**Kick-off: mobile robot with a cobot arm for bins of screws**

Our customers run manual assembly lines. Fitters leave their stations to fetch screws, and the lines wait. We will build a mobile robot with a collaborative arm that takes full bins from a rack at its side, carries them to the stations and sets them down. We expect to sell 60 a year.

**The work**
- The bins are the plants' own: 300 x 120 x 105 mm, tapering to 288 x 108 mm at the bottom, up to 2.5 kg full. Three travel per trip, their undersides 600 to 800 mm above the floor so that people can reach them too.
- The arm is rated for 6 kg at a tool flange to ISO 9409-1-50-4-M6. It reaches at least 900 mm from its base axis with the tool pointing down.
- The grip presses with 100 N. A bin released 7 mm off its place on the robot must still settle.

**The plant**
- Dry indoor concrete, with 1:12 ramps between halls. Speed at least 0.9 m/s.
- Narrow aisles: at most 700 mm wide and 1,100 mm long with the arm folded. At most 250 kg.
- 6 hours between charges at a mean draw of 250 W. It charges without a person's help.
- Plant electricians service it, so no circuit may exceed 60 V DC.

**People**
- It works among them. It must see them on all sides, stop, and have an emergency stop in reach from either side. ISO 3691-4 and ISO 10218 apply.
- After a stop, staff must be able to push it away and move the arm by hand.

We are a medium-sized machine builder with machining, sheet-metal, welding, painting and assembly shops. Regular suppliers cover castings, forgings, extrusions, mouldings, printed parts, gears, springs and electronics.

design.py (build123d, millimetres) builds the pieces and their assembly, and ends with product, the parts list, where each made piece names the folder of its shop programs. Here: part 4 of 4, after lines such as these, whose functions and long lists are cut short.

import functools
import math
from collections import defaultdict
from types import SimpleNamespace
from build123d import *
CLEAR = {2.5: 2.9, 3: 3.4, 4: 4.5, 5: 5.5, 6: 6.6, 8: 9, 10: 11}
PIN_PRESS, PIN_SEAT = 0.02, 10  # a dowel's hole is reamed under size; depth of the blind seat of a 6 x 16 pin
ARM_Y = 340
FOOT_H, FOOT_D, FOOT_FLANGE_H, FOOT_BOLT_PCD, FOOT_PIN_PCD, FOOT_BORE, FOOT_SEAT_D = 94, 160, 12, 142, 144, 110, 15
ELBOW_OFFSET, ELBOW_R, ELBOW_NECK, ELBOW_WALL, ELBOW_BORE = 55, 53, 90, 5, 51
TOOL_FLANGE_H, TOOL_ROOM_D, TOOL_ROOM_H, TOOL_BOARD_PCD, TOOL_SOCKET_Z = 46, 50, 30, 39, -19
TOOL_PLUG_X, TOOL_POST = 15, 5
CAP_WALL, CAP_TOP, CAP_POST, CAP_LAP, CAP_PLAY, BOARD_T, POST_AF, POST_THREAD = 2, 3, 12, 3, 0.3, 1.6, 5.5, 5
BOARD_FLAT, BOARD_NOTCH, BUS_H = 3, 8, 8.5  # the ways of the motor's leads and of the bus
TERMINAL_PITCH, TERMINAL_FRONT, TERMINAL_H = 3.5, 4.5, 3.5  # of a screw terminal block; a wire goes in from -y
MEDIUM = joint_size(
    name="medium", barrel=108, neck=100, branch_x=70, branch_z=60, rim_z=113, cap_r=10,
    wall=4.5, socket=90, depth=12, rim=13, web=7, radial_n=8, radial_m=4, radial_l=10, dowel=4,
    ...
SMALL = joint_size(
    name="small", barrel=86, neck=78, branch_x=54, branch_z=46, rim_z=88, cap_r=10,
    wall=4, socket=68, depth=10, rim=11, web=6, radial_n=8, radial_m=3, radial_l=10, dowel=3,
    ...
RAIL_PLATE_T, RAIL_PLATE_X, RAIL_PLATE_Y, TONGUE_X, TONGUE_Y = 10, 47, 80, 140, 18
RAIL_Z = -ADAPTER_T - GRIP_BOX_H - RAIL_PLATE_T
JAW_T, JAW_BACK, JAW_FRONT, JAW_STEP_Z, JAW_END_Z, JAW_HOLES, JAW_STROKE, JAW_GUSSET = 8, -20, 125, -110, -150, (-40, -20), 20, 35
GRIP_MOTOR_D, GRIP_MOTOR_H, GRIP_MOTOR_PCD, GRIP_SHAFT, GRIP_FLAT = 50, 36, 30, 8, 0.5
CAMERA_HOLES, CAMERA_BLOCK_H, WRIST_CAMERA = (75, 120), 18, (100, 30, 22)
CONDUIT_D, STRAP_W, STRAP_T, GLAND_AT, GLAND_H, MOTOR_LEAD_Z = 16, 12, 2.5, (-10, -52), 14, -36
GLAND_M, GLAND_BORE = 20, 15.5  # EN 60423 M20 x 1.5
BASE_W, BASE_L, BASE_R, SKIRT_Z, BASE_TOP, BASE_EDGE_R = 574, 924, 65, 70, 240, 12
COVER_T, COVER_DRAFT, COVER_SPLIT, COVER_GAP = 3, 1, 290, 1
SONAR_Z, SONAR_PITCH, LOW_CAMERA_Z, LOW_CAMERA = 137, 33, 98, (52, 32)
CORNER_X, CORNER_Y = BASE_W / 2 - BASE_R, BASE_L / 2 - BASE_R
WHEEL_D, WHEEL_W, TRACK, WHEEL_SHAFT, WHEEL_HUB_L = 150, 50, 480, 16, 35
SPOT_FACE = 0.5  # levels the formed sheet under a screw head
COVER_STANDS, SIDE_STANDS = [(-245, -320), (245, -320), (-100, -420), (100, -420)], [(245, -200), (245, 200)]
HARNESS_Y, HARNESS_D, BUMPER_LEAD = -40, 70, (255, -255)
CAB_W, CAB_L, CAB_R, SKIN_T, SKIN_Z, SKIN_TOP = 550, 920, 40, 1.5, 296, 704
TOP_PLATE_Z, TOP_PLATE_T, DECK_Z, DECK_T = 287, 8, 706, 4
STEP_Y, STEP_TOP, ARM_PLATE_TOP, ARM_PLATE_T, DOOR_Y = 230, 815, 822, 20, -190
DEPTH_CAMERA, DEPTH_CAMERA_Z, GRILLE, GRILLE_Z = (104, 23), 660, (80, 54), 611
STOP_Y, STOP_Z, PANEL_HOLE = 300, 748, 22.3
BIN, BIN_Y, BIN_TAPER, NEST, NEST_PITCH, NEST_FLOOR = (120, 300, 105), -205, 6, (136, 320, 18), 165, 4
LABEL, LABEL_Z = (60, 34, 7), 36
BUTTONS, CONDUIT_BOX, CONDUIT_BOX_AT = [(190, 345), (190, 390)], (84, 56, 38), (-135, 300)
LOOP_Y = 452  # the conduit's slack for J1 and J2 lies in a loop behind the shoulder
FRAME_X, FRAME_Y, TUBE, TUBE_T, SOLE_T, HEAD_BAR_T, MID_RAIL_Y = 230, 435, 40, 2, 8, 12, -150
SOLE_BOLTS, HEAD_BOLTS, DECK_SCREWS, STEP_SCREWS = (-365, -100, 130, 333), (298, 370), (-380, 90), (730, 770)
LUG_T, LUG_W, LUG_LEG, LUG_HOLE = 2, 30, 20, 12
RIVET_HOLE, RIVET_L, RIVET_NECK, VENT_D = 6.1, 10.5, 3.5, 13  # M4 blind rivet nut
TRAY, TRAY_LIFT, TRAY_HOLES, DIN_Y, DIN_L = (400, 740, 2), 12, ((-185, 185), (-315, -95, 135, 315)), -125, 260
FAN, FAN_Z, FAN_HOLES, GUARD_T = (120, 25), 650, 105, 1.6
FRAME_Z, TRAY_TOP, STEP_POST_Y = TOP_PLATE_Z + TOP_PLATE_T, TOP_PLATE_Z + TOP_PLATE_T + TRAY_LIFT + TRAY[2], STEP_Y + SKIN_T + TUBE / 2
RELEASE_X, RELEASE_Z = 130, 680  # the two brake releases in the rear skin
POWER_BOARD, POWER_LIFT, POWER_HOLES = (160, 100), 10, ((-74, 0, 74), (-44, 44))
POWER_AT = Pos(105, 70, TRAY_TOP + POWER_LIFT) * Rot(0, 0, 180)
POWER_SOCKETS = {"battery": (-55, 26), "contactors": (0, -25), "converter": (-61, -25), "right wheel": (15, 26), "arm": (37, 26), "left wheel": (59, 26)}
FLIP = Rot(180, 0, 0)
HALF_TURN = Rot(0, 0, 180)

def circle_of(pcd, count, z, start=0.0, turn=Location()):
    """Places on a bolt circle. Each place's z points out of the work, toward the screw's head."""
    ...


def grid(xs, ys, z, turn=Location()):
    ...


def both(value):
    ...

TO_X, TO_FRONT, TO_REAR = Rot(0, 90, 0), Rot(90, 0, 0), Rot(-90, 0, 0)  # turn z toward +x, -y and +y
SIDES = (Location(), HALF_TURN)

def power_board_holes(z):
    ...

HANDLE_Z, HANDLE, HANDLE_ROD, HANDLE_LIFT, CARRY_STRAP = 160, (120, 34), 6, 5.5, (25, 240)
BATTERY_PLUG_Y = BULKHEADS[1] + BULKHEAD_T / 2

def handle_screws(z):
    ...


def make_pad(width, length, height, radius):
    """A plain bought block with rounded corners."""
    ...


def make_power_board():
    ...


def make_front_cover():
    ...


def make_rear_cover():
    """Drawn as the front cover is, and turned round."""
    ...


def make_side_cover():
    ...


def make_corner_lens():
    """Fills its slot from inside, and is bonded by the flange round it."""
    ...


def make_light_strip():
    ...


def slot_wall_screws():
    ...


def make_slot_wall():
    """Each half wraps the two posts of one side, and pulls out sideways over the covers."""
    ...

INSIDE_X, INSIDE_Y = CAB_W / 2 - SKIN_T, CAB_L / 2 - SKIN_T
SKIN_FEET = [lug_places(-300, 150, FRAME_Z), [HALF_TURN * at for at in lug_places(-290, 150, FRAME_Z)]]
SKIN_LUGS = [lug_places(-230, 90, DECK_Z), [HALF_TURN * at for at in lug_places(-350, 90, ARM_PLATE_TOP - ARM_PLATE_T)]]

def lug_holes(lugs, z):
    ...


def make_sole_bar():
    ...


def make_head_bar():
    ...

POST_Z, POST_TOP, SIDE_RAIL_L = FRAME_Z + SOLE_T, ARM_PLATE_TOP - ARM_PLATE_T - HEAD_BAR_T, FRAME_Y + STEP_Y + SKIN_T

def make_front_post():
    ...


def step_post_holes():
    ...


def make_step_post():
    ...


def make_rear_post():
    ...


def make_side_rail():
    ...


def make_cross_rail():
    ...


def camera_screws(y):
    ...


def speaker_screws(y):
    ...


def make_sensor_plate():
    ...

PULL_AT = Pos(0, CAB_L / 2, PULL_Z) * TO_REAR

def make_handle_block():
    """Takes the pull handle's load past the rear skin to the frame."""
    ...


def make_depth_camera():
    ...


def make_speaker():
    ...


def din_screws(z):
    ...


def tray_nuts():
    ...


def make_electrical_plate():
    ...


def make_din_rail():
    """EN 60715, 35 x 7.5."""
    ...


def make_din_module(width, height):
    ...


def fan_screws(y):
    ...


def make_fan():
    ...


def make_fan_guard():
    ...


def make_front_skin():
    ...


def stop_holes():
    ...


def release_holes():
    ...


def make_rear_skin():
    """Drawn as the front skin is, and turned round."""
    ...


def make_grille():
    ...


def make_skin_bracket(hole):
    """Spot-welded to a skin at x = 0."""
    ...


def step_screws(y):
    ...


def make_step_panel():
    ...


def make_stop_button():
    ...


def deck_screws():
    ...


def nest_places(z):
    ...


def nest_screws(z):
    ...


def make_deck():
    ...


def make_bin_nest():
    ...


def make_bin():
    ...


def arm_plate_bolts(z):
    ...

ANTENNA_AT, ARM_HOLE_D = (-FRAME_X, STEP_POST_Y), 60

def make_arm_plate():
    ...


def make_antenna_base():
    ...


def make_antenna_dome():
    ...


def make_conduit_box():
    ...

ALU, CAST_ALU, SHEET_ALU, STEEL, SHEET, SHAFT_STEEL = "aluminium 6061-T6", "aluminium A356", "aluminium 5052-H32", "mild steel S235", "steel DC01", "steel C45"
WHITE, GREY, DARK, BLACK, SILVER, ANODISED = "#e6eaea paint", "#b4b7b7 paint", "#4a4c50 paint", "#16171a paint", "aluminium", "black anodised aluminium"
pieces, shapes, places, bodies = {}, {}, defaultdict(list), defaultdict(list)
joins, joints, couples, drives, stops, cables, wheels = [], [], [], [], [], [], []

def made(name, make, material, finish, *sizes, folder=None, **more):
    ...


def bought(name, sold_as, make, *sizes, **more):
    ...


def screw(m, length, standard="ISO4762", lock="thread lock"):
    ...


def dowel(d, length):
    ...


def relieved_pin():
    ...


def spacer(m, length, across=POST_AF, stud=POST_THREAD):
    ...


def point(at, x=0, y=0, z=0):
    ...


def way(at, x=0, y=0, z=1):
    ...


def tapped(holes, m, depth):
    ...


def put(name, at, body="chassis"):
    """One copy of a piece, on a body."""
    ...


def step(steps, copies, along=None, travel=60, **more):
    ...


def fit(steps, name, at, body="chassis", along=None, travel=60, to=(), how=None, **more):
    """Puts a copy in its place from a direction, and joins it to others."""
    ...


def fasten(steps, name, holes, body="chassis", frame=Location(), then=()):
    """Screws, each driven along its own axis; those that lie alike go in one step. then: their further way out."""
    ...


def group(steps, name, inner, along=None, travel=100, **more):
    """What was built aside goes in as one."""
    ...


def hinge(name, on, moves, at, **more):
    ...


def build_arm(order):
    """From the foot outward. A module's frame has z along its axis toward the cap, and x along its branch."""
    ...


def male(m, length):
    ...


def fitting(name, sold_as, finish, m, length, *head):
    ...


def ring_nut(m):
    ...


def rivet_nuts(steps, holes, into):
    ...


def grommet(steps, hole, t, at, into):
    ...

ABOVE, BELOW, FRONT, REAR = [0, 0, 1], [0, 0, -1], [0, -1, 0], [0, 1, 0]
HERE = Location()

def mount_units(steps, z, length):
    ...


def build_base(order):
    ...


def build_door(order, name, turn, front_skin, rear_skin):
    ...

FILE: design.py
def build_cabinet(order):
    fasten(order, spacer(5, TRAY_LIFT, 8, 6), grid(*TRAY_HOLES, FRAME_Z))
    tray = []
    sheet = fit(tray, made("Electrical plate", make_electrical_plate, "galvanised steel DX51D", "zinc steel"), HERE)
    rivet_nuts(tray, tray_nuts(), sheet)
    grommet(tray, HARNESS_D, TRAY[2], Pos(0, HARNESS_Y, TRAY_TOP), sheet)
    mount_units(tray, TRAY_TOP, 10)
    fasten(tray, spacer(4, POWER_LIFT, 7, 8), power_board_holes(-POWER_LIFT))
    fit(tray, made("Power board", make_power_board, "FR4", "green plastic"), POWER_AT, along=ABOVE, travel=40)
    fasten(tray, screw(4, 8, "ISO7380"), power_board_holes(BOARD_T))
    rail = fit(tray, bought("Equipment rail", f"top-hat rail EN 60715 35 x 7.5, {DIN_L} long", make_din_rail, material="steel", finish="zinc steel"), Pos(0, DIN_Y, TRAY_TOP), along=ABOVE, travel=20)
    for x, name, sold_as, size, grams, finish in ((-70, "Safety controller", "two-channel safety controller 24 V 8 W, with reset and speed inputs and Ethernet", (68, 110), 420, "#e3b505 plastic"),
                                                  (5, "Terminal block", "fused distribution terminals 24 V, 12 ways", (62, 55), 260, "#8d9094 plastic"),
                                                  (70, "Ethernet switch", "gigabit Ethernet switch, 8 ports with PoE IEEE 802.3af, 24 V 11 W with one camera", (46, 100), 480, "#27488c plastic")):
        fit(tray, bought(name, sold_as + ", with rail clip", make_din_module, *size, grams=grams, finish=finish), Pos(x, DIN_Y, TRAY_TOP), along=[1, 0, 0], travel=250, to=rail, how="clamp")  # a spring clip, slid on from the rail's end
    fasten(tray, screw(4, 10), din_screws(TRAY_TOP + 1))
    group(order, "electrical plate", tray, ABOVE)
    fasten(order, screw(5, 8, "ISO7380"), grid(*TRAY_HOLES, TRAY_TOP))

    frame, rails, step_posts, rear_posts = [], [], [], []
    weld = lambda name, make, at, along, to: fit(frame, made(name, make, STEEL, GREY), at, along=along, travel=50, to=to, how="weld")
    for x in both(FRAME_X):
        side = []
        sole = fit(side, made("Sole bar", make_sole_bar, STEEL, GREY), Pos(x, 0, 0))
        front, middle, rear = (fit(side, made(name, make, STEEL, GREY), Pos(x, y, POST_Z) * turn, along=ABOVE, to=sole, how="weld") for name, make, y, turn in (
            ("Front post", make_front_post, TUBE / 2 - FRAME_Y, HERE), ("Step post", make_step_post, STEP_POST_Y, HERE), ("Rear post", make_rear_post, FRAME_Y - TUBE / 2, HALF_TURN)))
        rails.append(fit(side, made("Side rail", make_side_rail, STEEL, GREY), Pos(x, -FRAME_Y, DECK_Z - TUBE / 2) * TO_REAR, along=ABOVE, to=[front, middle], how="weld"))
        fit(side, made("Head bar", make_head_bar, STEEL, GREY), Pos(x, 0, 0), along=ABOVE, to=[middle, rear], how="weld")
        step_posts.append(middle)
        rear_posts.append(rear)
        group(frame, f"frame side {len(rails)}", side, ABOVE if x > 0 else None)
    across = lambda y, top: Pos(TUBE / 2 - FRAME_X, y, top - TUBE / 2) * TO_X * Rot(0, 0, -90)
    first, *_ = [weld("Cross rail", make_cross_rail, across(y, DECK_Z), ABOVE, rails) for y in (TUBE / 2 - FRAME_Y, MID_RAIL_Y, STEP_Y - TUBE / 2 - 15)]
    back = weld("Cross rail", make_cross_rail, across(FRAME_Y - TUBE / 2, POST_TOP - 15), REAR, rear_posts)
    weld("Handle block", make_handle_block, HERE, REAR, back)
    weld("Sensor plate", make_sensor_plate, HERE, BELOW, first)
    for x, post, rail in zip(both(FRAME_X), step_posts, rails):
        rivet_nuts(frame, [Pos(x, STEP_POST_Y, POST_Z) * at for at in step_post_holes()], post)
        rivet_nuts(frame, grid([x], DECK_SCREWS, DECK_Z), rail)
    grommet(frame, VENT_D, TUBE_T, Pos(*ANTENNA_AT, POST_TOP - 100) * Pos(0, TUBE / 2, 0) * TO_REAR, step_posts[0])
    group(order, "cabinet frame", frame, ABOVE, 200)
    for side in both(1):
        fasten(order, screw(8, 16), grid([side * FRAME_X], SOLE_BOLTS, POST_Z), then=[[side * 100, 0, 0]])
    fit(order, bought("Depth camera", "depth camera 5 V 3 W, USB", make_depth_camera, grams=80, finish="#08080a plastic", threads=tapped(camera_screws(4 - FRAME_Y), 4, 8)), HERE, along=FRONT, travel=20)
    fit(order, bought("Speaker", "speaker 8 Ohm 5 W in its box", make_speaker, grams=90, finish="black plastic", threads=tapped(speaker_screws(4 - FRAME_Y), 4, 8)), HERE, along=FRONT, travel=20)
    fasten(order, screw(4, 10), camera_screws(7 - FRAME_Y) + speaker_screws(7 - FRAME_Y))

    skins, aside = [], []
    for k, (name, make) in enumerate((("Front skin", make_front_skin), ("Rear skin", make_rear_skin))):
        steps, side = [], SIDES[k]
        skins.append(fit(steps, made(name, make, SHEET, WHITE), side))
        for at in SKIN_FEET[k]:
            fit(steps, made("Skin foot", make_skin_bracket, SHEET, WHITE, CLEAR[4]), at, along=way(at, 1, 0, 0), travel=10, to=skins[k], how="weld")  # spot welds
        for at in SKIN_LUGS[k]:
            lug = fit(steps, made("Skin lug", make_skin_bracket, SHEET, WHITE, RIVET_HOLE), at * FLIP, along=way(at, 1, 0, 0), travel=10, to=skins[k], how="weld")
            rivet_nuts(steps, lug_holes([at], 0), lug)
        if k == 0:
            fit(steps, made("Speaker grille", make_grille, SHEET_ALU, "#77797b paint"), side, along=REAR, travel=10, to=skins[k], how="glue")
        else:
            fit(steps, bought("Fan", "fan 120 x 25, 24 V 3 W", make_fan, grams=160, finish="black plastic", threads=tapped(fan_screws(-INSIDE_Y), 4, FAN[1])), side, along=FRONT, travel=10)
            fasten(steps, screw(4, 12, "ISO7380"), fan_screws(-CAB_L / 2), frame=side)
            inner = side * Pos(0, FAN[1] - INSIDE_Y, FAN_Z) * TO_REAR
            fit(steps, bought("Fan guard", "finger guard for a 120 fan", make_fan_guard, material="steel", finish="zinc steel"), inner, along=FRONT, travel=10)
            fasten(steps, screw(4, 10), grid(both(FAN_HOLES / 2), both(FAN_HOLES / 2), GUARD_T), frame=inner)
            releases = (("Wheel release switch", "key switch 22 mm, spring return to off, 24 V 3 A, with signal contact", "chrome"), ("Arm release button", "guarded hold-to-run push button 22 mm, 24 V 3 A", "#e3b505 plastic"))
            for at, release in zip(release_holes(), releases):
                fit(steps, fitting(*release, 22, 35, 30, 8, 2), side * at, along=REAR, travel=45)
                fit(steps, ring_nut(22), side * at * Pos(0, 0, -SKIN_T) * FLIP, along=FRONT, travel=45)
        aside.append(steps)
    group(order, "rear skin", aside[1], REAR, 250)
    fasten(order, screw(4, 8), lug_holes(SKIN_FEET[1], LUG_T))
    halves = [put("Handle plate", PULL_AT), put("Handle bail", PULL_AT, "pull handle")]  # the same handle as the battery's
    step(order, halves, REAR, 15)
    fasten(order, screw(5, 10, "ISO7380"), handle_screws(2), frame=PULL_AT)
    hinge("pull handle", "chassis", "pull handle", PULL_AT * Pos(0, 0, HANDLE_LIFT) * TO_X, range=[0, 90], holds_by=halves)
    for at in (HALF_TURN * hole for hole in stop_holes()):
        fit(order, bought("Emergency stop button", "emergency stop button 22 mm, two break contacts", make_stop_button, grams=60, finish="#5a1412 plastic", threads=male(22, 15)), at, along=way(at), travel=50)
        fit(order, ring_nut(22), at * Pos(0, 0, -SKIN_T) * FLIP, path=[way(at, z=-100), [0, 0, 150]])
    for name, turn in (("left", HERE), ("right", Rot(0, 180, 0))):
        build_door(order, name, turn, *skins)
    group(order, "front skin", aside[0], FRONT, 290)
    fasten(order, screw(4, 8), lug_holes(SKIN_FEET[0], LUG_T))

    top, deck = DECK_Z + DECK_T, []
    fit(deck, made("Bin deck", make_deck, SHEET_ALU, WHITE), HERE)
    for at in nest_places(top):
        nest = fit(deck, made("Bin nest", make_bin_nest, "acetal (POM)", "white plastic"), at, along=ABOVE, travel=10)
        fasten(deck, screw(4, 8, "ISO10642"), nest_screws(NEST_FLOOR - 0.2), frame=at)
        fasten(deck, fitting("Bin sensor", "optical presence sensor M12, 24 V 0.4 W", "#2b2c30 plastic", 12, 35, 12, 1, 0.5), [Pos(0, 0, 2)], frame=at)
        fit(deck, ring_nut(12), at * Pos(0, 0, -DECK_T) * FLIP, along=BELOW, travel=35)
    group(order, "bin deck", deck, ABOVE, 130)
    fasten(order, screw(4, 12, "ISO10642"), deck_screws())
    fit(order, made("Step panel", make_step_panel, SHEET, WHITE), HERE, along=ABOVE, travel=120)
    fasten(order, screw(4, 12, "ISO7380"), step_screws(STEP_Y))

    plate, top = [], ARM_PLATE_TOP
    slab = fit(plate, made("Arm plate", make_arm_plate, ALU, ANODISED), HERE)
    for at, pin in zip(circle_of(FOOT_PIN_PCD, 2, -PIN_SEAT), (dowel(6, 16), relieved_pin())):
        fit(plate, pin, Pos(0, ARM_Y, top) * at, along=ABOVE, travel=20, to=slab, how="press")
    for at, name, finish in zip(BUTTONS, ("Start", "Reset"), ("#f0b8d8 plastic", "#d8e4f0 plastic")):
        fasten(plate, fitting(f"{name} button", f"{name.lower()} push button M16, lit, 24 V", finish, 16, 34, 24, 12, 4), [Pos(*at, top)])
    base, = fasten(plate, bought("Antenna base", "Wi-Fi antenna, two elements, M16 stud", make_antenna_base, grams=60, finish="black plastic", threads=male(16, 14)), [Pos(*ANTENNA_AT, top)])
    fit(plate, bought("Antenna dome", "antenna dome", make_antenna_dome, grams=15, finish="white plastic"), Pos(*ANTENNA_AT, top + 22), along=ABOVE, travel=10, to=base, how="glue")  # the antenna comes closed
    fasten(plate, bought("Conduit box", "bulkhead box for corrugated conduit, stud M20 x 1.5", make_conduit_box, grams=90, finish="black plastic", threads=male(GLAND_M, 14)), [Pos(*CONDUIT_BOX_AT, top)])
    group(order, "arm plate", plate, ABOVE)
    fasten(order, screw(8, 25), arm_plate_bolts(top - 8.5))
    fasten(order, screw(4, 20), lug_holes(SKIN_LUGS[1], ARM_PLATE_T - 9))


def close_base(order):
    """Covers and slot walls go on before the top plate. With an offset key they also come off under it; an end cover is lifted over its scanner."""
    for side, name, make in zip(SIDES, ("Front cover", "Rear cover"), (make_front_cover, make_rear_cover)):
        lit = []
        cover = fit(lit, made(name, make, "ABS", WHITE), side)
        for at in (side, side * Pos(-CORNER_X, -CORNER_Y, 0) * Rot(0, 0, -90) * Pos(-CORNER_X, CORNER_Y, 0)):
            inward = way(at, *Vector(-1, 1, 0).normalized())
            lens = fit(lit, made("Corner lens", make_corner_lens, "resin", "#f59af5 plastic"), at, along=inward, travel=30, to=cover, how="glue")
            fit(lit, bought("Light strip", "RGB LED strip 24 V 2 W", make_light_strip, grams=6, finish="white plastic"), at, along=inward, travel=30, to=lens, how="glue")
        group(order, name.lower(), lit, path=[[0, 0, 44], way(side, 0, -260, 0)])
        fit(order, made("Side cover", make_side_cover, "ABS", WHITE), side, along=way(side, 1, 0, 0), travel=100)
        holes = [Pos(x, y, BASE_TOP - SPOT_FACE) for x, y in COVER_STANDS] + [Pos(x, y, BASE_TOP) for x, y in SIDE_STANDS]
        fasten(order, screw(5, 10, "ISO7380", "nylon patch"), holes, frame=side)
    for side in SIDES:
        fit(order, made("Slot wall", make_slot_wall, SHEET_ALU, "#c3c7cb paint"), side * Rot(0, 0, 90), along=way(side, 1, 0, 0), travel=320)
        fasten(order, screw(4, 8, "ISO7380"), slot_wall_screws(), frame=side * Rot(0, 0, 90))


def load_bin(order):
    at, steps = Pos(0, BIN_Y, DECK_Z + DECK_T + NEST_FLOOR), []
    tub = fit(steps, bought("Parts bin", "shelf bin 300 x 120 x 105", make_bin, material="PP", finish="#2236a0 plastic", prop=True), at)
    label = bought("Bin label", "electronic shelf label", make_pad, *LABEL, 3, grams=25, finish="#d5d8da plastic", prop=True)
    fit(steps, label, at * Pos(0, -BIN[1] / 2, LABEL_Z) * TO_FRONT, along=ABOVE, travel=100, to=tub, how="rests")
    group(order, "bin", steps, ABOVE, 30)
    joins.append([tub, "Bin nest-2", "rests"])


PAIR, BUS, PHASES = ("red", "black"), ("red", "black", "white", "#6a3a9a"), ("yellow", "green", "blue")  # the bus: 48 V, return, brake line, CAN pair
TRUNK_WIRE, WRIST_WIRE = 2.8, 2.1  # over the insulation: 2.5 and 1.5 mm2, FEP


def lay(d, colours, *stretches, inside=0):
    """Wires side by side from corner to corner, with round bends. A stretch is a body, a frame, and corners in that frame.
    inside: the diameter of the conduit whose bends they follow."""
    route = [(body, (frame * Pos(*p)).position) for body, frame, *corners in stretches for p in corners]
    legs = [b - a for (_, a), (_, b) in zip(route, route[1:])]
    ways, room = [leg.normalized() for leg in legs], [leg.length * (0.5 if 0 < k < len(legs) - 1 else 1) for k, leg in enumerate(legs)]
    side = Plane((0, 0, 0), z_dir=ways[0]).x_dir
    marks = [(*route[0], ways[0], side)]
    for k, (body, corner) in enumerate(route[1:-1]):
        bend = ways[k].get_angle(ways[k + 1])
        cut = min(6 * (inside or d) * math.tan(math.radians(bend / 2)), room[k], room[k + 1])
        marks.append((body, corner - ways[k] * cut, ways[k], side))
        side = side.rotate(Axis((0, 0, 0), ways[k].cross(ways[k + 1])), bend) if bend > 0.1 else side
        marks.append((body, corner + ways[k + 1] * cut, ways[k + 1], side))
    marks.append((*route[-1], ways[-1], side))
    marks = [m for k, m in enumerate(marks) if k == 0 or (m[1] - marks[k - 1][1]).length > 0.01]
    colours = [colours] if isinstance(colours, str) else colours
    spread = 0.51 * d / math.sin(math.pi / len(colours)) * (len(colours) > 1)
    for k, colour in enumerate(colours):
        shifted = [(body, p + side.rotate(Axis((0, 0, 0), along), 360 * k / len(colours)) * spread, along) for body, p, along, side in marks]
        cables.append({"d": d, "finish": f"{colour} rubber", "through": [[body, [round(v, 2) for v in p], [round(v, 4) for v in along]] for body, p, along in shifted]})


def splice(count):
    """The last cables that were laid, end to end, are one."""
    first, *rest = cables[-count:]
    cables[-count:] = [first | {"through": first["through"] + [mark for cable in rest for mark in cable["through"][1:]]}]


def on_board(j, x, y, height):
    return x, y, j.board_z + BOARD_T + height


def socket_frame(j, name):
    x, y, angle = j.sockets[name]
    return Pos(*on_board(j, x, y, 0)) * Rot(0, 0, angle)


def bus_poles(j, name):
    """Where each wire of the bus ends; z points along the wire, toward its end. The trunk's ring lugs lie two on a terminal,
    and the wrists' lead leaves J3 by the fused outlet. Lugs, ferrules and the signal plug all pass the liners."""
    if j is SMALL:
        return [socket_frame(j, name) * Pos(k * TERMINAL_PITCH, -TERMINAL_FRONT, TERMINAL_H) * TO_REAR for k in (-2, -1, 0, 1.5)]
    lugs = [socket_frame(j, pole) * Pos(0, -3, 7 + 1.5 * (name == "on")) * TO_REAR for pole in ("outlet" if j is MEDIUM and name == "on" else "plus", "minus")]
    return lugs + [socket_frame(j, name) * Pos(x, -1, BUS_H) * TO_REAR for x in (-2, 1)]


def fan_out(body, at, poles, first=False):
    """Each of the last wires runs on to its own pole, at its first or its last end."""
    for cable, pole in zip(cables[-len(poles):], poles):
        mark = [body, point(at * pole), way(at * pole, z=-1 if first else 1)]
        cable["through"] = [mark, *cable["through"]] if first else [*cable["through"], mark]


def before_poles(j, name):
    """The two corners by which the bus leaves its poles."""
    if j is SMALL:
        return [point(socket_frame(j, name), 0, y, BUS_H) for y in (-15, -20)]
    return [on_board(j, 2, y, BUS_H) for y in (20, 15)]


def through_shaft(j, name):
    """From the board's poles over to the axis, and down the hollow shaft."""
    return *before_poles(j, name), on_board(j, 0, 0, BUS_H), (0, 0, j.encoder_z)


def through_branch(j, name):
    """From the board's poles down beside the motor, and out through the branch."""
    beside, behind = (j.sleeve_d + j.room) / 4 + 0.5, (j.bearing_d / 2 + j.wall + j.branch_x - j.depth) / 2 - 0.5
    across = [on_board(j, 8, 9.5 + 2 * (j is not SMALL), BUS_H), on_board(j, beside - 8, 12, BUS_H)]
    return (*before_poles(j, name)[:1], *across, on_board(j, beside, 0, BUS_H), (beside, 0, j.motor_z + 17), (behind, 0, j.motor_z + 10), (behind, 0, j.branch_z), (j.branch_x, 0, j.branch_z))


def wire_arm(arm):
    """The bus runs from board to board; each board serves its own motor, brake and encoders."""
    S, modules = SMALL, arm.modules
    for body, at, j in modules:
        top, edge = j.board_z + BOARD_T, j.board_d / 2
        beside = max((j.sleeve_d + j.room) / 4, edge - BOARD_FLAT + j.lead)
        for k, (phase, colour) in enumerate(zip("UVW", PHASES), -1):
            x = k * (j.lead + 0.3)
            pole = point(socket_frame(j, "motor"), k * TERMINAL_PITCH, -TERMINAL_FRONT, TERMINAL_H) if j is S else point(socket_frame(j, phase), 0, -1, 7.5)
            lay(j.lead, colour, (body, at, (x, 1.5 - j.stator_d / 2, j.lead_z), (x, -beside, j.lead_z), (x, -beside, j.board_z - 15), (pole[0], -beside, pole[2]), pole))
        for name, colours, d, y, z in (("brake", ("white", "brown"), 1, -4.8, j.brake_z + 2.5), ("encoder", "grey", 2, 4.8, j.encoder_z + 2)):
            over = [point(socket_frame(j, name), z=height) for height in (9.5, 4)]
            lay(d, colours, (body, at, (math.sqrt(j.brake_d ** 2 / 4 - y ** 2), y, z), (edge - 4, y, z), (edge - 4, y, top + 9.5), (edge - 11, y, top + 9.5), *over))

    def bus(d, k, route, *between):
        """From module k's board to the next one's."""
        (body, at, j), (next_body, next_at, next_j) = modules[k:k + 2]
        lay(d, BUS, (body, at, *route(j, "on")), *between, (next_body, next_at, *(through_branch if k else through_shaft)(next_j, "in")[::-1]))
        fan_out(body, at, bus_poles(j, "on"), first=True)
        fan_out(next_body, next_at, bus_poles(next_j, "in"))

    body, at, j = modules[0]
    lay(TRUNK_WIRE, BUS, ("chassis", HERE, (0, ARM_Y, TRAY_TOP + 130), (0, ARM_Y, ARM_PLATE_TOP + FOOT_H)), (body, at, *through_shaft(j, "in")[::-1]))
    fan_out(body, at, bus_poles(j, "in"))
    bus(TRUNK_WIRE, 0, through_branch)
    bus(TRUNK_WIRE, 1, through_branch)
    bus(WRIST_WIRE, 2, through_shaft, ("forearm", arm.out3, (0, 0, 0), (0, 0, -ELBOW_OFFSET)))
    bus(WRIST_WIRE, 3, through_shaft)
    bus(WRIST_WIRE, 4, through_shaft)
    (body, at, j), entry = modules[5], TOOL_POST + BOARD_T + TERMINAL_H - TOOL_ROOM_H
    lay(WRIST_WIRE, (*PAIR, BUS[-1]), (body, at, *through_shaft(j, "on")), ("tool", arm.out6, (0, 0, 0), (0, 0, entry + 7), (-5, 0, entry), (TERMINAL_FRONT - TOOL_PLUG_X, 0, entry)))
    fan_out(body, at, [bus_poles(j, "on")[k] for k in (0, 1, 3)], first=True)
    lay(1.2, (*PAIR, BUS[-1]), ("tool", arm.out6, (TOOL_PLUG_X + 2, 0, TOOL_SOCKET_Z), (S.neck / 2 - 10, 0, TOOL_SOCKET_Z)))
    lay(4, "black", ("tool", arm.out6, (S.neck / 2 + 14, 0, TOOL_SOCKET_Z), (S.neck / 2 + 28, 0, TOOL_SOCKET_Z)), ("tool", arm.face, (S.neck / 2 + 28, 0, MOTOR_LEAD_Z), (GRIP_MOTOR_D / 2, 0, MOTOR_LEAD_Z)))
    lens_z = RAIL_Z - CAMERA_BLOCK_H - 15
    (x, y), z = CONDUIT_BOX_AT, ARM_PLATE_TOP + CONDUIT_BOX[2] / 2
    low, high = ((body, at * Pos(d / 2 + STRAP_T + CONDUIT_D / 2 + 1, 0, 0)) for body, at, d in arm.straps)
    conduit = (("chassis", HERE, (x, y + CONDUIT_BOX[1] / 2, z), (x, LOOP_Y, z), (0, LOOP_Y, z)), ("shoulder", HERE, (0, LOOP_Y, 1000)), ("upper arm", HERE, (-150, 440, 1000)),
        (*low, (0, 0, -40), (0, 0, 230)), ("upper arm", HERE, (-118, 395, 1470), (-106, 372, 1556), (-86, 268, 1556)), (*high, (0, 0, -38), (0, 0, 170)),
        ("forearm", HERE, (-34, 40, 1338)), ("wrist 1", HERE, (-146, -60, 1338)), ("wrist 2", HERE, (-156, -60, 1200)),
        ("tool", arm.face, (*GLAND_AT, 15), (*GLAND_AT, RAIL_Z + RAIL_PLATE_T + GLAND_H)))
    lay(CONDUIT_D, "black", *conduit)
    lay(5, "black", ("chassis", HERE, (80, -140, TRAY_TOP + 100), (80, -140, 490), (x, -140, 490), (x, y - 2, 490), (x, y - 2, z), (x, y + CONDUIT_BOX[1] / 2, z)))
    lay(5, "black", *conduit, inside=CONDUIT_D)
    lay(5, "black", ("tool", arm.face, (*GLAND_AT, RAIL_Z + RAIL_PLATE_T + GLAND_H), (*GLAND_AT, lens_z), (30, 0, lens_z), (CAMERA_HOLES[0] - 15, 0, lens_z)))
    splice(3)


def wire_vehicle():
    run = lambda d, colours, *corners: lay(d, colours, ("chassis", HERE, *corners))
    plug = lambda name, z, dx=0: [point(POWER_AT, POWER_SOCKETS[name][0] + dx, POWER_SOCKETS[name][1], h) for h in (BOARD_T + 8, z - POWER_AT.position.Z)]
    rise = lambda x, y, z0, z1: [(x, HARNESS_Y + y, z0), (x, HARNESS_Y + y, z1)]  # through the top plate
    module = lambda x, z, y=-58: [(x, y, z), (x, DIN_Y + 45, z)]  # into the back of a module on the rail
    onto = lambda x, y, z, top: [(x, y, z), (x, y, TRAY_TOP + top)]
    navigator = lambda x, z: [(x, 150, z), (x, 175, z)]

    run(6, PAIR, *plug("battery", 415), (160, HARNESS_Y + 16, 415), *rise(13, 16, 415, 142), (13, BATTERY_PLUG_Y, 142))
    run(4, "#6a3a9a", (-12, BATTERY_PLUG_Y, 134), (-12, 12, 134), (-12, 12, 186), (-12, 175, 186))
    run(6, "red", *plug("contactors", 378, -3.6), (108.6, 112, 378), (-20, 112, 378), (-20, 50, 392), *onto(-38, 50, 392, 58))
    run(6, "red", *onto(-62, 50, 392, 58)[::-1], *onto(-93, 50, 392, 58))
    run(6, "red", *plug("contactors", 365, 3.6), (20, 95, 365), (-10, 85, 405), (-117, 85, 405), *onto(-117, 50, 405, 58))
    run(2, "red", *onto(-160, 20, 385, 16)[::-1], *onto(-93, 40, 385, 58))
    run(2, "red", *onto(-160, 56, 378, 16)[::-1], *onto(-121, 56, 378, 58))
    run(2.6, PAIR, *plug("converter", 360), (166, 132, 360), (0, 132, 360), (0, 125, 325), (-25, 125, 325))
    run(4.5, PAIR, *plug("arm", 394), (68, 160, 394))
    run(3, PAIR, *onto(-32, 100, 430, 32)[::-1], (5, 40, 430), *onto(5, -110, 430, 55))
    run(4, "grey", *onto(31, -108, 427, 55)[::-1], (31, 160, 427))
    run(1.8, PAIR, (16, DIN_Y + 45, 325), *rise(16, -10, 325, 205), (16, 175, 205))
    run(5, "green", *module(70, 335)[::-1], *rise(25, -2, 335, 205), (25, 175, 205))
    for name, s, k in (("left", 1, 0), ("right", -1, 1)):
        run(3.5, PAIR, *plug(f"{name} wheel", 375 + 9 * k), *rise(*((25, 8), (-1, 24))[k], 375 + 9 * k, 245), (150 * s, -45, 245), (150 * s, -45, 200), (150 * s, -10, 200))
        run(1.5, PAIR, (22 - 32 * k, DIN_Y + 45, 314), *rise(22 - 32 * k, -15 - 11 * k, 314, 256 + 4 * k), (172 * s, -40, 256 + 4 * k), (172 * s, -40, 200), (172 * s, -10, 200))
        run(4, "grey", (RELEASE_X * s, CAB_L / 2 - 35, RELEASE_Z), (RELEASE_X * s, 380, RELEASE_Z), (RELEASE_X * s, 380, 500), (RELEASE_X * s, -120, 500), *onto(12 * s, -122, 500, 55))
        lay(8, "orange", ("chassis", HERE, (115 * s, 10, 198), (60 * s, 10, 198)), (f"{name} bogie", HERE, (60 * s, 10, WHEEL_D / 2 + 30)))
        run(4, "#6a3a9a", (60 * s, 200, 195), (150 * s, 200, 195), (150 * s, 130, 195))
        run(1.8, PAIR, (140 * s, -10, 184), (140 * s, -97, 184))  # brake resistor
        run(4, "yellow", (130 * s, -10, 203), (130 * s, -30, 203), *rise(-4 - 8 * k, 8, 203, 322 + 6 * k), *module(-90 + 8 * k, 322 + 6 * k))
        run(4, "grey", (-50 - 55 * k, 15, 352 + 6 * k), (-50 - 55 * k, -10, 352 + 6 * k), *module(-48 - 32 * k, 364 + 6 * k))
        turn = SIDES[k]
        lay(5, "yellow", ("chassis", turn, (232, -370, 205), (232, -300, 205), (100, -150, 224)), ("chassis", HERE, *rise(-12 - 8 * k, -10 + 8 * k, 224, 336 + 7 * k), *module(-74 + 7 * k, 336 + 7 * k)))
        lay(5, "green", ("chassis", turn, (222, -370, 214), (222, -310, 214), (110, -180, 228), (60, -120, 268)), ("chassis", HERE, *[(45, 10, 274), (45, -62, 274)][:2 * k], *rise(6, -12 - 10 * k, 268 + 6 * k, 342 - 24 * k), *module(54 + 6 * k, 342 - 24 * k, -64 - 4 * k)))
        lay(1.5, ("brown", "white"), ("chassis", turn, (290, -COVER_SPLIT, 54), (290, BUMPER_LEAD[1], 54), (*BUMPER_LEAD, 54), (*BUMPER_LEAD, 190), (205, -240, 190)),
            ("chassis", HERE, (205 * s, -70, 190), *rise(-20 - 4 * k, -16 + 24 * k, 190, 351 + 6 * k), *module(-60 - 3 * k, 351 + 6 * k)))
        light = lambda end: [(278.5 * s, 380 * end, 178), (270 * s, 362 * end, 195), (212 * s, 345 * end, 195), (205 * s, 290 * end, 195)]
        run(3, "white", *light(-1), (104 * s, -200, 189), (104 * s, 150, 189), *navigator(54 * s, 189))
        run(3, "white", *light(1), (60 * s, 290, 195))
        run(5, "yellow", (233 * s, STOP_Y, STOP_Z), (190 * s, STOP_Y, STOP_Z), (190 * s, STOP_Y, 455), (190 * s, -125, 455), *onto(-60 - 25 * k, -125, 455, 110))
        run(3.5, "grey", (NEST_PITCH * s, BIN_Y, DECK_Z - 29), (NEST_PITCH * s, BIN_Y, 335), (110 * s, BIN_Y, 335))
        run(4, "grey", (*BUTTONS[k], ARM_PLATE_TOP - 34), (*BUTTONS[k], 465 + 6 * k), (BUTTONS[k][0], -102, 465 + 6 * k), *onto(-48 - 12 * k, -102, 465 + 6 * k, 110))
    for k, (x, y, z, d) in enumerate([*((SONAR_PITCH * n, -426, SONAR_Z, 3.5) for n in (-1, 0, 1)), (12, -428, LOW_CAMERA_Z, 4)]):
        run(d, "grey", (x, y, z), (x, -398, z), (x, -398, 186), (-86 + 5 * k, -330, 186), (-86 + 5 * k, 135, 186), *navigator(-44 + 6 * k, 186))
    run(3.5, "grey", (0, BIN_Y, DECK_Z - 29), (0, BIN_Y, TRAY_TOP + 70))
    run(3, "black", (*ANTENNA_AT, ARM_PLATE_TOP - 14), (*ANTENNA_AT, POST_TOP - 100), (-FRAME_X, 320, POST_TOP - 100), (-180, 320, 480), (-180, -260, 480), (-180, -260, 350), (-110, -260, 350))
    run(1.5, PAIR, (FAN[0] / 2, 446, FAN_Z - 30), (110, 446, FAN_Z - 30), (110, 446, 480), (110, -110, 480), *onto(20, -110, 480, 55))
    run(4, "black", (0, 4 - FRAME_Y, DEPTH_CAMERA_Z - 8), (0, -370, DEPTH_CAMERA_Z - 8), (0, -370, 355), (0, -290, 355))
    run(1.5, PAIR, (0, 4 - FRAME_Y, GRILLE_Z), (0, -390, GRILLE_Z), (12, -390, 335), (12, -290, 335))
    run(1.8, PAIR, *onto(-15, -140, 440, 55)[::-1], *onto(-45, -140, 440, 110))
    run(1.8, PAIR, *onto(25, -140, 430, 55)[::-1], *onto(58, -140, 430, 100))
    run(1.8, PAIR, (-10, DIN_Y - 45, 335), (-10, -200, 335))
    run(5, "green", (70, DIN_Y - 45, 345), (70, -200, 345))
    run(5, "green", (82, DIN_Y + 45, 365), (82, 160, 365))
    run(5, "green", (-70, DIN_Y - 45, 355), (-70, -186, 355), (56, -186, 355), (56, DIN_Y - 45, 355))
    run(5, "yellow", (-98, DIN_Y + 45, 378), (-98, -30, 378), (-135, 0, 418), (-135, 160, 418))


if __name__ == "__main__":
    order = []
    build_base(order)
    build_cabinet(order)
    arm = build_arm(order)
    load_bin(order)
    wire_vehicle()
    wire_arm(arm)
    placed = lambda name: [at * shapes[name] for at in places[name]]
    assembly = Compound(children=[
        *placed("Chassis floor"),  # Chassis floor
        *placed("Chassis wall"),  # Chassis wall
        *placed("Bulkhead"),  # Bulkhead
        *placed("Front bulkhead"),  # Front bulkhead
        *placed("Battery jamb"),  # Battery jamb
        *placed("Battery guide"),  # Battery guide
        *placed("Chassis deck"),  # Chassis deck
        *placed("Corner post"),  # Corner post
        *placed("Caster bracket"),  # Caster bracket
        *placed("Battery plug"),  # Battery plug
        *placed("Cap screw M4x10, thread lock"),  # Cap screw M4x10, thread lock
        *placed("Laser scanner"),  # Laser scanner
        *placed("Cap screw M5x12, thread lock"),  # Cap screw M5x12, thread lock
        *placed("Cross shaft"),  # Cross shaft
        *placed("Shaft collar"),  # Shaft collar
        *placed("Bogie arm"),  # Bogie arm
        *placed("Bogie hub"),  # Bogie hub
        *placed("Bogie pad"),  # Bogie pad
        *placed("Bogie bush"),  # Bogie bush
        *placed("Wheel gearmotor"),  # Wheel gearmotor
        *placed("Wheel gearmotor shaft"),  # Wheel gearmotor shaft
        *placed("Cap screw M5x20, thread lock"),  # Cap screw M5x20, thread lock
        *placed("Drive wheel"),  # Drive wheel
        *placed("Washer 5x28"),  # Washer 5x28
        *placed("Cap screw M5x16, thread lock"),  # Cap screw M5x16, thread lock
        *placed("Caster plate"),  # Caster plate
        *placed("Caster fork"),  # Caster fork
        *placed("Caster wheel"),  # Caster wheel
        *placed("Cap screw M8x12, thread lock"),  # Cap screw M8x12, thread lock
        *placed("Washer 8x36"),  # Washer 8x36
        *placed("Cap screw M8x16, thread lock"),  # Cap screw M8x16, thread lock
        *placed("Low camera"),  # Low camera
        *placed("Cap screw M4x8, thread lock"),  # Cap screw M4x8, thread lock
        *placed("Status lamp"),  # Status lamp
        *placed("Ultrasonic sensor"),  # Ultrasonic sensor
        *placed("Ring nut M16"),  # Ring nut M16
        *placed("Wheel driver"),  # Wheel driver
        *placed("Navigation controller"),  # Navigation controller
        *placed("Brake resistor"),  # Brake resistor
        *placed("Spacer M5x60"),  # Spacer M5x60
        *placed("Battery"),  # Battery
        *placed("Charging block"),  # Charging block
        *placed("Charging contact"),  # Charging contact
        *placed("Button screw M4x10, thread lock"),  # Button screw M4x10, thread lock
        *placed("Isolator switch"),  # Isolator switch
        *placed("Handle plate"),  # Handle plate
        *placed("Handle bail"),  # Handle bail
        *placed("Button screw M5x10, thread lock"),  # Button screw M5x10, thread lock
        *placed("Carrying strap"),  # Carrying strap
        *placed("Button screw M6x12, thread lock"),  # Button screw M6x12, thread lock
        *placed("Bumper rail"),  # Bumper rail
        *placed("Bumper gusset"),  # Bumper gusset
        *placed("Countersunk screw M6x12, thread lock"),  # Countersunk screw M6x12, thread lock
        *placed("Bumper edge"),  # Bumper edge
        *placed("Front cover"),  # Front cover
        *placed("Corner lens"),  # Corner lens
        *placed("Light strip"),  # Light strip
        *placed("Side cover"),  # Side cover
        *placed("Button screw M5x10, nylon patch"),  # Button screw M5x10, nylon patch
        *placed("Rear cover"),  # Rear cover
        *placed("Slot wall"),  # Slot wall
        *placed("Button screw M4x8, thread lock"),  # Button screw M4x8, thread lock
        *placed("Top plate"),  # Top plate
        *placed("Cap screw M10x20, thread lock"),  # Cap screw M10x20, thread lock
        *placed("Grommet 70x8"),  # Grommet 70x8
        *placed("Spacer M5x12"),  # Spacer M5x12
        *placed("Electrical plate"),  # Electrical plate
        *placed("Rivet nut M4"),  # Rivet nut M4
        *placed("Grommet 70x2"),  # Grommet 70x2
        *placed("Contactor"),  # Contactor
        *placed("Precharge resistor"),  # Precharge resistor
        *placed("Converter"),  # Converter
        *placed("Arm controller"),  # Arm controller
        *placed("Computer"),  # Computer
        *placed("Spacer M4x10"),  # Spacer M4x10
        *placed("Power board"),  # Power board
        *placed("Equipment rail"),  # Equipment rail
        *placed("Safety controller"),  # Safety controller
        *placed("Terminal block"),  # Terminal block
        *placed("Ethernet switch"),  # Ethernet switch
        *placed("Button screw M5x8, thread lock"),  # Button screw M5x8, thread lock
        *placed("Sole bar"),  # Sole bar
        *placed("Front post"),  # Front post
        *placed("Step post"),  # Step post
        *placed("Rear post"),  # Rear post
        *placed("Side rail"),  # Side rail
        *placed("Head bar"),  # Head bar
        *placed("Cross rail"),  # Cross rail
        *placed("Handle block"),  # Handle block
        *placed("Sensor plate"),  # Sensor plate
        *placed("Grommet 13x2"),  # Grommet 13x2
        *placed("Depth camera"),  # Depth camera
        *placed("Speaker"),  # Speaker
        *placed("Front skin"),  # Front skin
        *placed("Skin foot"),  # Skin foot
        *placed("Skin lug"),  # Skin lug
        *placed("Speaker grille"),  # Speaker grille
        *placed("Rear skin"),  # Rear skin
        *placed("Fan"),  # Fan
        *placed("Button screw M4x12, thread lock"),  # Button screw M4x12, thread lock
        *placed("Fan guard"),  # Fan guard
        *placed("Wheel release switch"),  # Wheel release switch
        *placed("Ring nut M22"),  # Ring nut M22
        *placed("Arm release button"),  # Arm release button
        *placed("Emergency stop button"),  # Emergency stop button
        *placed("Door"),  # Door
        *placed("Hinge leaf"),  # Hinge leaf
        *placed("Hinge wing"),  # Hinge wing
        *placed("Latch body"),  # Latch body
        *placed("Latch handle"),  # Latch handle
        *placed("Ring nut M19"),  # Ring nut M19
        *placed("Latch cam"),  # Latch cam
        *placed("Washer 4x12"),  # Washer 4x12
        *placed("Cap screw M4x14, thread lock"),  # Cap screw M4x14, thread lock
        *placed("Bin deck"),  # Bin deck
        *placed("Bin nest"),  # Bin nest
        *placed("Countersunk screw M4x8, thread lock"),  # Countersunk screw M4x8, thread lock
        *placed("Bin sensor"),  # Bin sensor
        *placed("Ring nut M12"),  # Ring nut M12
        *placed("Countersunk screw M4x12, thread lock"),  # Countersunk screw M4x12, thread lock
        *placed("Step panel"),  # Step panel
        *placed("Arm plate"),  # Arm plate
        *placed("Dowel 6x16"),  # Dowel 6x16
        *placed("Relieved pin 6x16"),  # Relieved pin 6x16
        *placed("Start button"),  # Start button
        *placed("Reset button"),  # Reset button
        *placed("Antenna base"),  # Antenna base
        *placed("Antenna dome"),  # Antenna dome
        *placed("Conduit box"),  # Conduit box
        *placed("Cap screw M8x25, thread lock"),  # Cap screw M8x25, thread lock
        *placed("Cap screw M4x20, thread lock"),  # Cap screw M4x20, thread lock
        *placed("Arm foot"),  # Arm foot
        *placed("Cap screw M8x30, thread lock"),  # Cap screw M8x30, thread lock
        *placed("Large rotor shaft"),  # Large rotor shaft
        *placed("Large motor rotor"),  # Large motor rotor
        *placed("Bearing 6807 inner ring"),  # Bearing 6807 inner ring
        *placed("Bearing 6807 outer ring"),  # Bearing 6807 outer ring
        *placed("Bearing 6805 inner ring"),  # Bearing 6805 inner ring
        *placed("Bearing 6805 outer ring"),  # Bearing 6805 outer ring
        *placed("Large inner seal"),  # Large inner seal
        *placed("Large motor sleeve"),  # Large motor sleeve
        *placed("Large motor stator"),  # Large motor stator
        *placed("Large wave washer"),  # Large wave washer
        *placed("Large motor flange"),  # Large motor flange
        *placed("Large shaft seal"),  # Large shaft seal
        *placed("Large brake"),  # Large brake
        *placed("Large brake disc"),  # Large brake disc
        *placed("Large motor encoder ring"),  # Large motor encoder ring
        *placed("Large encoder head"),  # Large encoder head
        *placed("Cap screw M3x25, thread lock"),  # Cap screw M3x25, thread lock
        *placed("Large wave generator"),  # Large wave generator
        *placed("Cap screw M3x8, thread lock"),  # Cap screw M3x8, thread lock
        *placed("Large output shaft"),  # Large output shaft
        *placed("Large flexspline"),  # Large flexspline
        *placed("Large output bearing inner ring"),  # Large output bearing inner ring
        *placed("Large output bearing outer ring"),  # Large output bearing outer ring
        *placed("Spring pin 4x40"),  # Spring pin 4x40
        *placed("Large joint housing"),  # Large joint housing
        *placed("Large circular spline"),  # Large circular spline
        *placed("Large gear spacer"),  # Large gear spacer
        *placed("Cap screw M5x65, thread lock"),  # Cap screw M5x65, thread lock
        *placed("Large output flange"),  # Large output flange
        *placed("Cap screw M8x45, class 12.9, thread lock"),  # Cap screw M8x45, class 12.9, thread lock
        *placed("Dowel 4x10"),  # Dowel 4x10
        *placed("Large output encoder ring"),  # Large output encoder ring
        *placed("Large cable liner"),  # Large cable liner
        *placed("Spacer M3x22"),  # Spacer M3x22
        *placed("Large driver board"),  # Large driver board
        *placed("Spacer M3x12"),  # Spacer M3x12
        *placed("Large grey seal band"),  # Large grey seal band
        *placed("Shoulder tube flange"),  # Shoulder tube flange
        *placed("Upper arm tube"),  # Upper arm tube
        *placed("Spring pin 5x6"),  # Spring pin 5x6
        *placed("Elbow tube flange"),  # Elbow tube flange
        *placed("Large navy seal band"),  # Large navy seal band
        *placed("Medium rotor shaft"),  # Medium rotor shaft
        *placed("Medium motor rotor"),  # Medium motor rotor
        *placed("Medium motor sleeve"),  # Medium motor sleeve
        *placed("Medium motor stator"),  # Medium motor stator
        *placed("Medium motor flange"),  # Medium motor flange
        *placed("Medium brake"),  # Medium brake
        *placed("Medium brake disc"),  # Medium brake disc
        *placed("Medium encoder head"),  # Medium encoder head
        *placed("Medium wave generator"),  # Medium wave generator
        *placed("Medium output shaft"),  # Medium output shaft
        *placed("Medium flexspline"),  # Medium flexspline
        *placed("Medium output bearing inner ring"),  # Medium output bearing inner ring
        *placed("Medium output bearing outer ring"),  # Medium output bearing outer ring
        *placed("Spring pin 3x30"),  # Spring pin 3x30
        *placed("Medium joint housing"),  # Medium joint housing
        *placed("Medium circular spline"),  # Medium circular spline
        *placed("Medium gear spacer"),  # Medium gear spacer
        *placed("Cap screw M4x55, thread lock"),  # Cap screw M4x55, thread lock
        *placed("Medium output flange"),  # Medium output flange
        *placed("Cap screw M6x40, class 12.9, thread lock"),  # Cap screw M6x40, class 12.9, thread lock
        *placed("Medium cable liner"),  # Medium cable liner
        *placed("Spacer M3x50"),  # Spacer M3x50
        *placed("Countersunk screw M4x10, thread lock"),  # Countersunk screw M4x10, thread lock
        *placed("Medium navy seal band"),  # Medium navy seal band
        *placed("Elbow casting"),  # Elbow casting
        *placed("Forearm tube"),  # Forearm tube
        *placed("Wrist tube flange"),  # Wrist tube flange
        *placed("Dowel 3x8"),  # Dowel 3x8
        *placed("Medium grey seal band"),  # Medium grey seal band
        *placed("Small rotor shaft"),  # Small rotor shaft
        *placed("Small motor rotor"),  # Small motor rotor
        *placed("Bearing 6803 inner ring"),  # Bearing 6803 inner ring
        *placed("Bearing 6803 outer ring"),  # Bearing 6803 outer ring
        *placed("Small inner seal"),  # Small inner seal
        *placed("Small motor sleeve"),  # Small motor sleeve
        *placed("Small motor stator"),  # Small motor stator
        *placed("Small wave washer"),  # Small wave washer
        *placed("Small motor flange"),  # Small motor flange
        *placed("Small shaft seal"),  # Small shaft seal
        *placed("Small brake"),  # Small brake
        *placed("Small brake disc"),  # Small brake disc
        *placed("Small motor encoder ring"),  # Small motor encoder ring
        *placed("Small encoder head"),  # Small encoder head
        *placed("Cap screw M3x20, thread lock"),  # Cap screw M3x20, thread lock
        *placed("Small wave generator"),  # Small wave generator
        *placed("Cap screw M3x6, thread lock"),  # Cap screw M3x6, thread lock
        *placed("Small output shaft"),  # Small output shaft
        *placed("Small flexspline"),  # Small flexspline
        *placed("Small output bearing inner ring"),  # Small output bearing inner ring
        *placed("Small output bearing outer ring"),  # Small output bearing outer ring
        *placed("Small joint housing"),  # Small joint housing
        *placed("Small circular spline"),  # Small circular spline
        *placed("Small gear spacer"),  # Small gear spacer
        *placed("Cap screw M3x45, thread lock"),  # Cap screw M3x45, thread lock
        *placed("Small output flange"),  # Small output flange
        *placed("Cap screw M5x35, class 12.9, thread lock"),  # Cap screw M5x35, class 12.9, thread lock
        *placed("Cap screw M3x12, thread lock"),  # Cap screw M3x12, thread lock
        *placed("Small output encoder ring"),  # Small output encoder ring

        *placed("Small cable liner"),  # Small cable liner
        *placed("Spacer M3x43"),  # Spacer M3x43
        *placed("Small driver board"),  # Small driver board
        *placed("Countersunk screw M3x10, thread lock"),  # Countersunk screw M3x10, thread lock
        *placed("Small navy seal band"),  # Small navy seal band
        *placed("Small black seal band"),  # Small black seal band
        *placed("Small grey seal band"),  # Small grey seal band
        *placed("Tool flange"),  # Tool flange
        *placed("Spacer M3x5"),  # Spacer M3x5
        *placed("Tool board"),  # Tool board
        *placed("Button screw M3x5, thread lock"),  # Button screw M3x5, thread lock
        *placed("Tool socket"),  # Tool socket
        *placed("Large joint cap"),  # Large joint cap
        *placed("Heat bar"),  # Heat bar
        *placed("Gap pad"),  # Gap pad
        *placed("Countersunk screw M3x8, thread lock"),  # Countersunk screw M3x8, thread lock
        *placed("Medium joint cap"),  # Medium joint cap
        *placed("Small joint cap"),  # Small joint cap
        *placed("Gripper adapter"),  # Gripper adapter
        *placed("Cap screw M6x12, thread lock"),  # Cap screw M6x12, thread lock
        *placed("Gripper rail plate"),  # Gripper rail plate
        *placed("Gripper motor"),  # Gripper motor
        *placed("Gripper motor shaft"),  # Gripper motor shaft
        *placed("Gripper pinion"),  # Gripper pinion
        *placed("Set screw M3x4, thread lock"),  # Set screw M3x4, thread lock
        *placed("Gripper housing"),  # Gripper housing
        *placed("Cap screw M4x12, thread lock"),  # Cap screw M4x12, thread lock
        *placed("Cable gland"),  # Cable gland
        *placed("Camera block"),  # Camera block
        *placed("Wrist camera"),  # Wrist camera
        *placed("Cap screw M4x35, thread lock"),  # Cap screw M4x35, thread lock
        *placed("Conduit gland"),  # Conduit gland
        *placed("Guide rail"),  # Guide rail
        *placed("Guide carriage"),  # Guide carriage
        *placed("Dowel 4x16"),  # Dowel 4x16
        *placed("Jaw carrier"),  # Jaw carrier
        *placed("Jaw rack"),  # Jaw rack
        *placed("Cap screw M3x16, thread lock"),  # Cap screw M3x16, thread lock
        *placed("Cap screw M3x14, thread lock"),  # Cap screw M3x14, thread lock
        *placed("Left jaw"),  # Left jaw
        *placed("Finger"),  # Finger
        *placed("Button screw M4x16, thread lock"),  # Button screw M4x16, thread lock
        *placed("Finger pad"),  # Finger pad
        *placed("Right jaw"),  # Right jaw
        *placed("Cap screw M6x70, thread lock"),  # Cap screw M6x70, thread lock
        *placed("Conduit strap 94"),  # Conduit strap 94
        *placed("Conduit strap 66"),  # Conduit strap 66
        *placed("Parts bin"),  # Parts bin
        *placed("Bin label"),  # Bin label
    ])
    product = {
        "name": "Mobile manipulator robot",
        "yearly": 60,
        "pieces": pieces,
        "bodies": bodies,
        "joins": joins,
        "joints": joints,
        "couples": couples,
        "stops": stops,
        "drives": drives,
        "rolls": {"along": [0, -1, 0], "wheels": wheels},
        "tools": [{"on": "Tool flange-1", "at": point(arm.face), "payload_kg": 6}],  # the flange's rating; in use the gripper's 3.1 kg count toward it
        # Rails
        #   51.2 V (58.4 when full), 30 A: battery, through its isolator and plug, to the power board. Fuse 7.5 A to the converter; fuse 30 A and two contactors in series to
        #     the two wheel drivers (15 A each) and the arm controller (25 A); wheels and arm work in turn. The first contactor charges the drives through 15 Ohm
        #     (3.9 A), and the second shorts that resistor 0.3 s later
        #   48 V, 20 A (30 A for 3 s): arm controller to the boards of J1 to J3 in 2.5 mm2; from J3's 12 A fuse on to the wrists and the tool board in 1.5 mm2.
        #     Red and black, with the white brake line and the violet CAN pair, through the hollow shafts
        #   24 V, 10 A: converter, ahead of the contactors, to the fused terminals, and on to safety controller, navigation controller, arm controller's logic,
        #     computer, Ethernet switch, fan and both brake releases
        #   24 V, 2 A brake line: safety controller, through the arm controller, to all six brake coils; each board switches its coil's other end, and reads it back
        #   24 V, 1 A: tool board, behind its 2 A fuse, to the tool socket. 12 V and 3.3 V are made on each driver board, from the 48 V or the brake line
        # Loads and inputs
        #   joint motor (three phases; J1 and J2 11.6 A rated and 20 A peak), brake (pair) and encoder head (seven cores): terminals and sockets of that joint's driver board
        #   wheel motor with its brake and encoder: its wheel driver, by the orange hybrid cable; CAN from the navigation controller. The driver's chopper opens at 59 V into its brake resistor
        #   gripper motor with its brake and encoder: its own driver, by the four-core lead from the tool socket
        #   stop buttons, bumper edges, scanners (with their supply), start and reset, mirror contacts, wheel speeds (which choose the scanners' fields): safety controller,
        #     by yellow, brown and white, and grey cables. It drops both contactors and the brake line, and gives safe torque off to wheel drivers and arm controller
        #   brake releases, which work after a stop: the key switch, while it is held turned, feeds both wheel brakes, so that the robot can be pushed or pulled. The button, while it is held, feeds the brake line;
        #     the boards then find no 48 V, short their motors and open their brakes in pulses, so that the arm yields to the hand
        #   Ethernet switch, by green cables: both scanners' data, safety controller, navigation controller, computer and arm controller; wrist camera, fed by its port's PoE, through the conduit
        #   lights, lamp, ultrasonic sensors, low camera, and the battery's CAN (charge, temperatures, dock contact): navigation controller
        #   depth camera, speaker, antenna, bin sensors: computer. Charging contacts and isolator are wired inside the battery pack,
        #     whose protection board keeps the contacts dead until it senses the dock. Nothing on board exceeds 60 V, so nothing is earthed
        "cables": cables,
        "order": order,
        "show": [
            {"move": {"roll": 400}, "seconds": 1},
            {"move": {"J1": 79, "J2": -15, "J3": -50, "J4": -35, "J5": 20, "J6": -60}, "seconds": 1},
            {"move": {"J2": -48, "J3": -55, "J4": -7, "J5": 0, "J6": -101}, "seconds": 0.7},
            {"move": {"grip": 63}, "seconds": 0.7},
            {"move": {"J2": -15, "J3": -35, "J4": -20}, "seconds": 0.6},
            {"move": {"J1": 27, "J2": -11, "J3": 4, "J4": 15, "J6": -63}, "seconds": 0.8},
            {"move": {"J2": -29.4, "J3": 11.5, "J4": 40.9}, "seconds": 0.5},
            {"move": {"grip": 0}, "seconds": 0.7},
            {"move": {"J1": 0, "J2": 0, "J3": 0, "J4": 0, "J6": 0}, "seconds": 0.8},
        ],
        "spec": {
            "size": [600, 950, None],
            "grams": 190000,
            "volts": 51.2,
            "watts": 250,  # the mean over a shift
            "run_hours": 6,
            "mates": [["Tool flange-1", "PCD 50"]],
            "work": [{"drive": "grip", "by": "motor", "out": "left jaw", "travel": JAW_STROKE, "newtons": 100, "rated": 2000}],
        },
    }
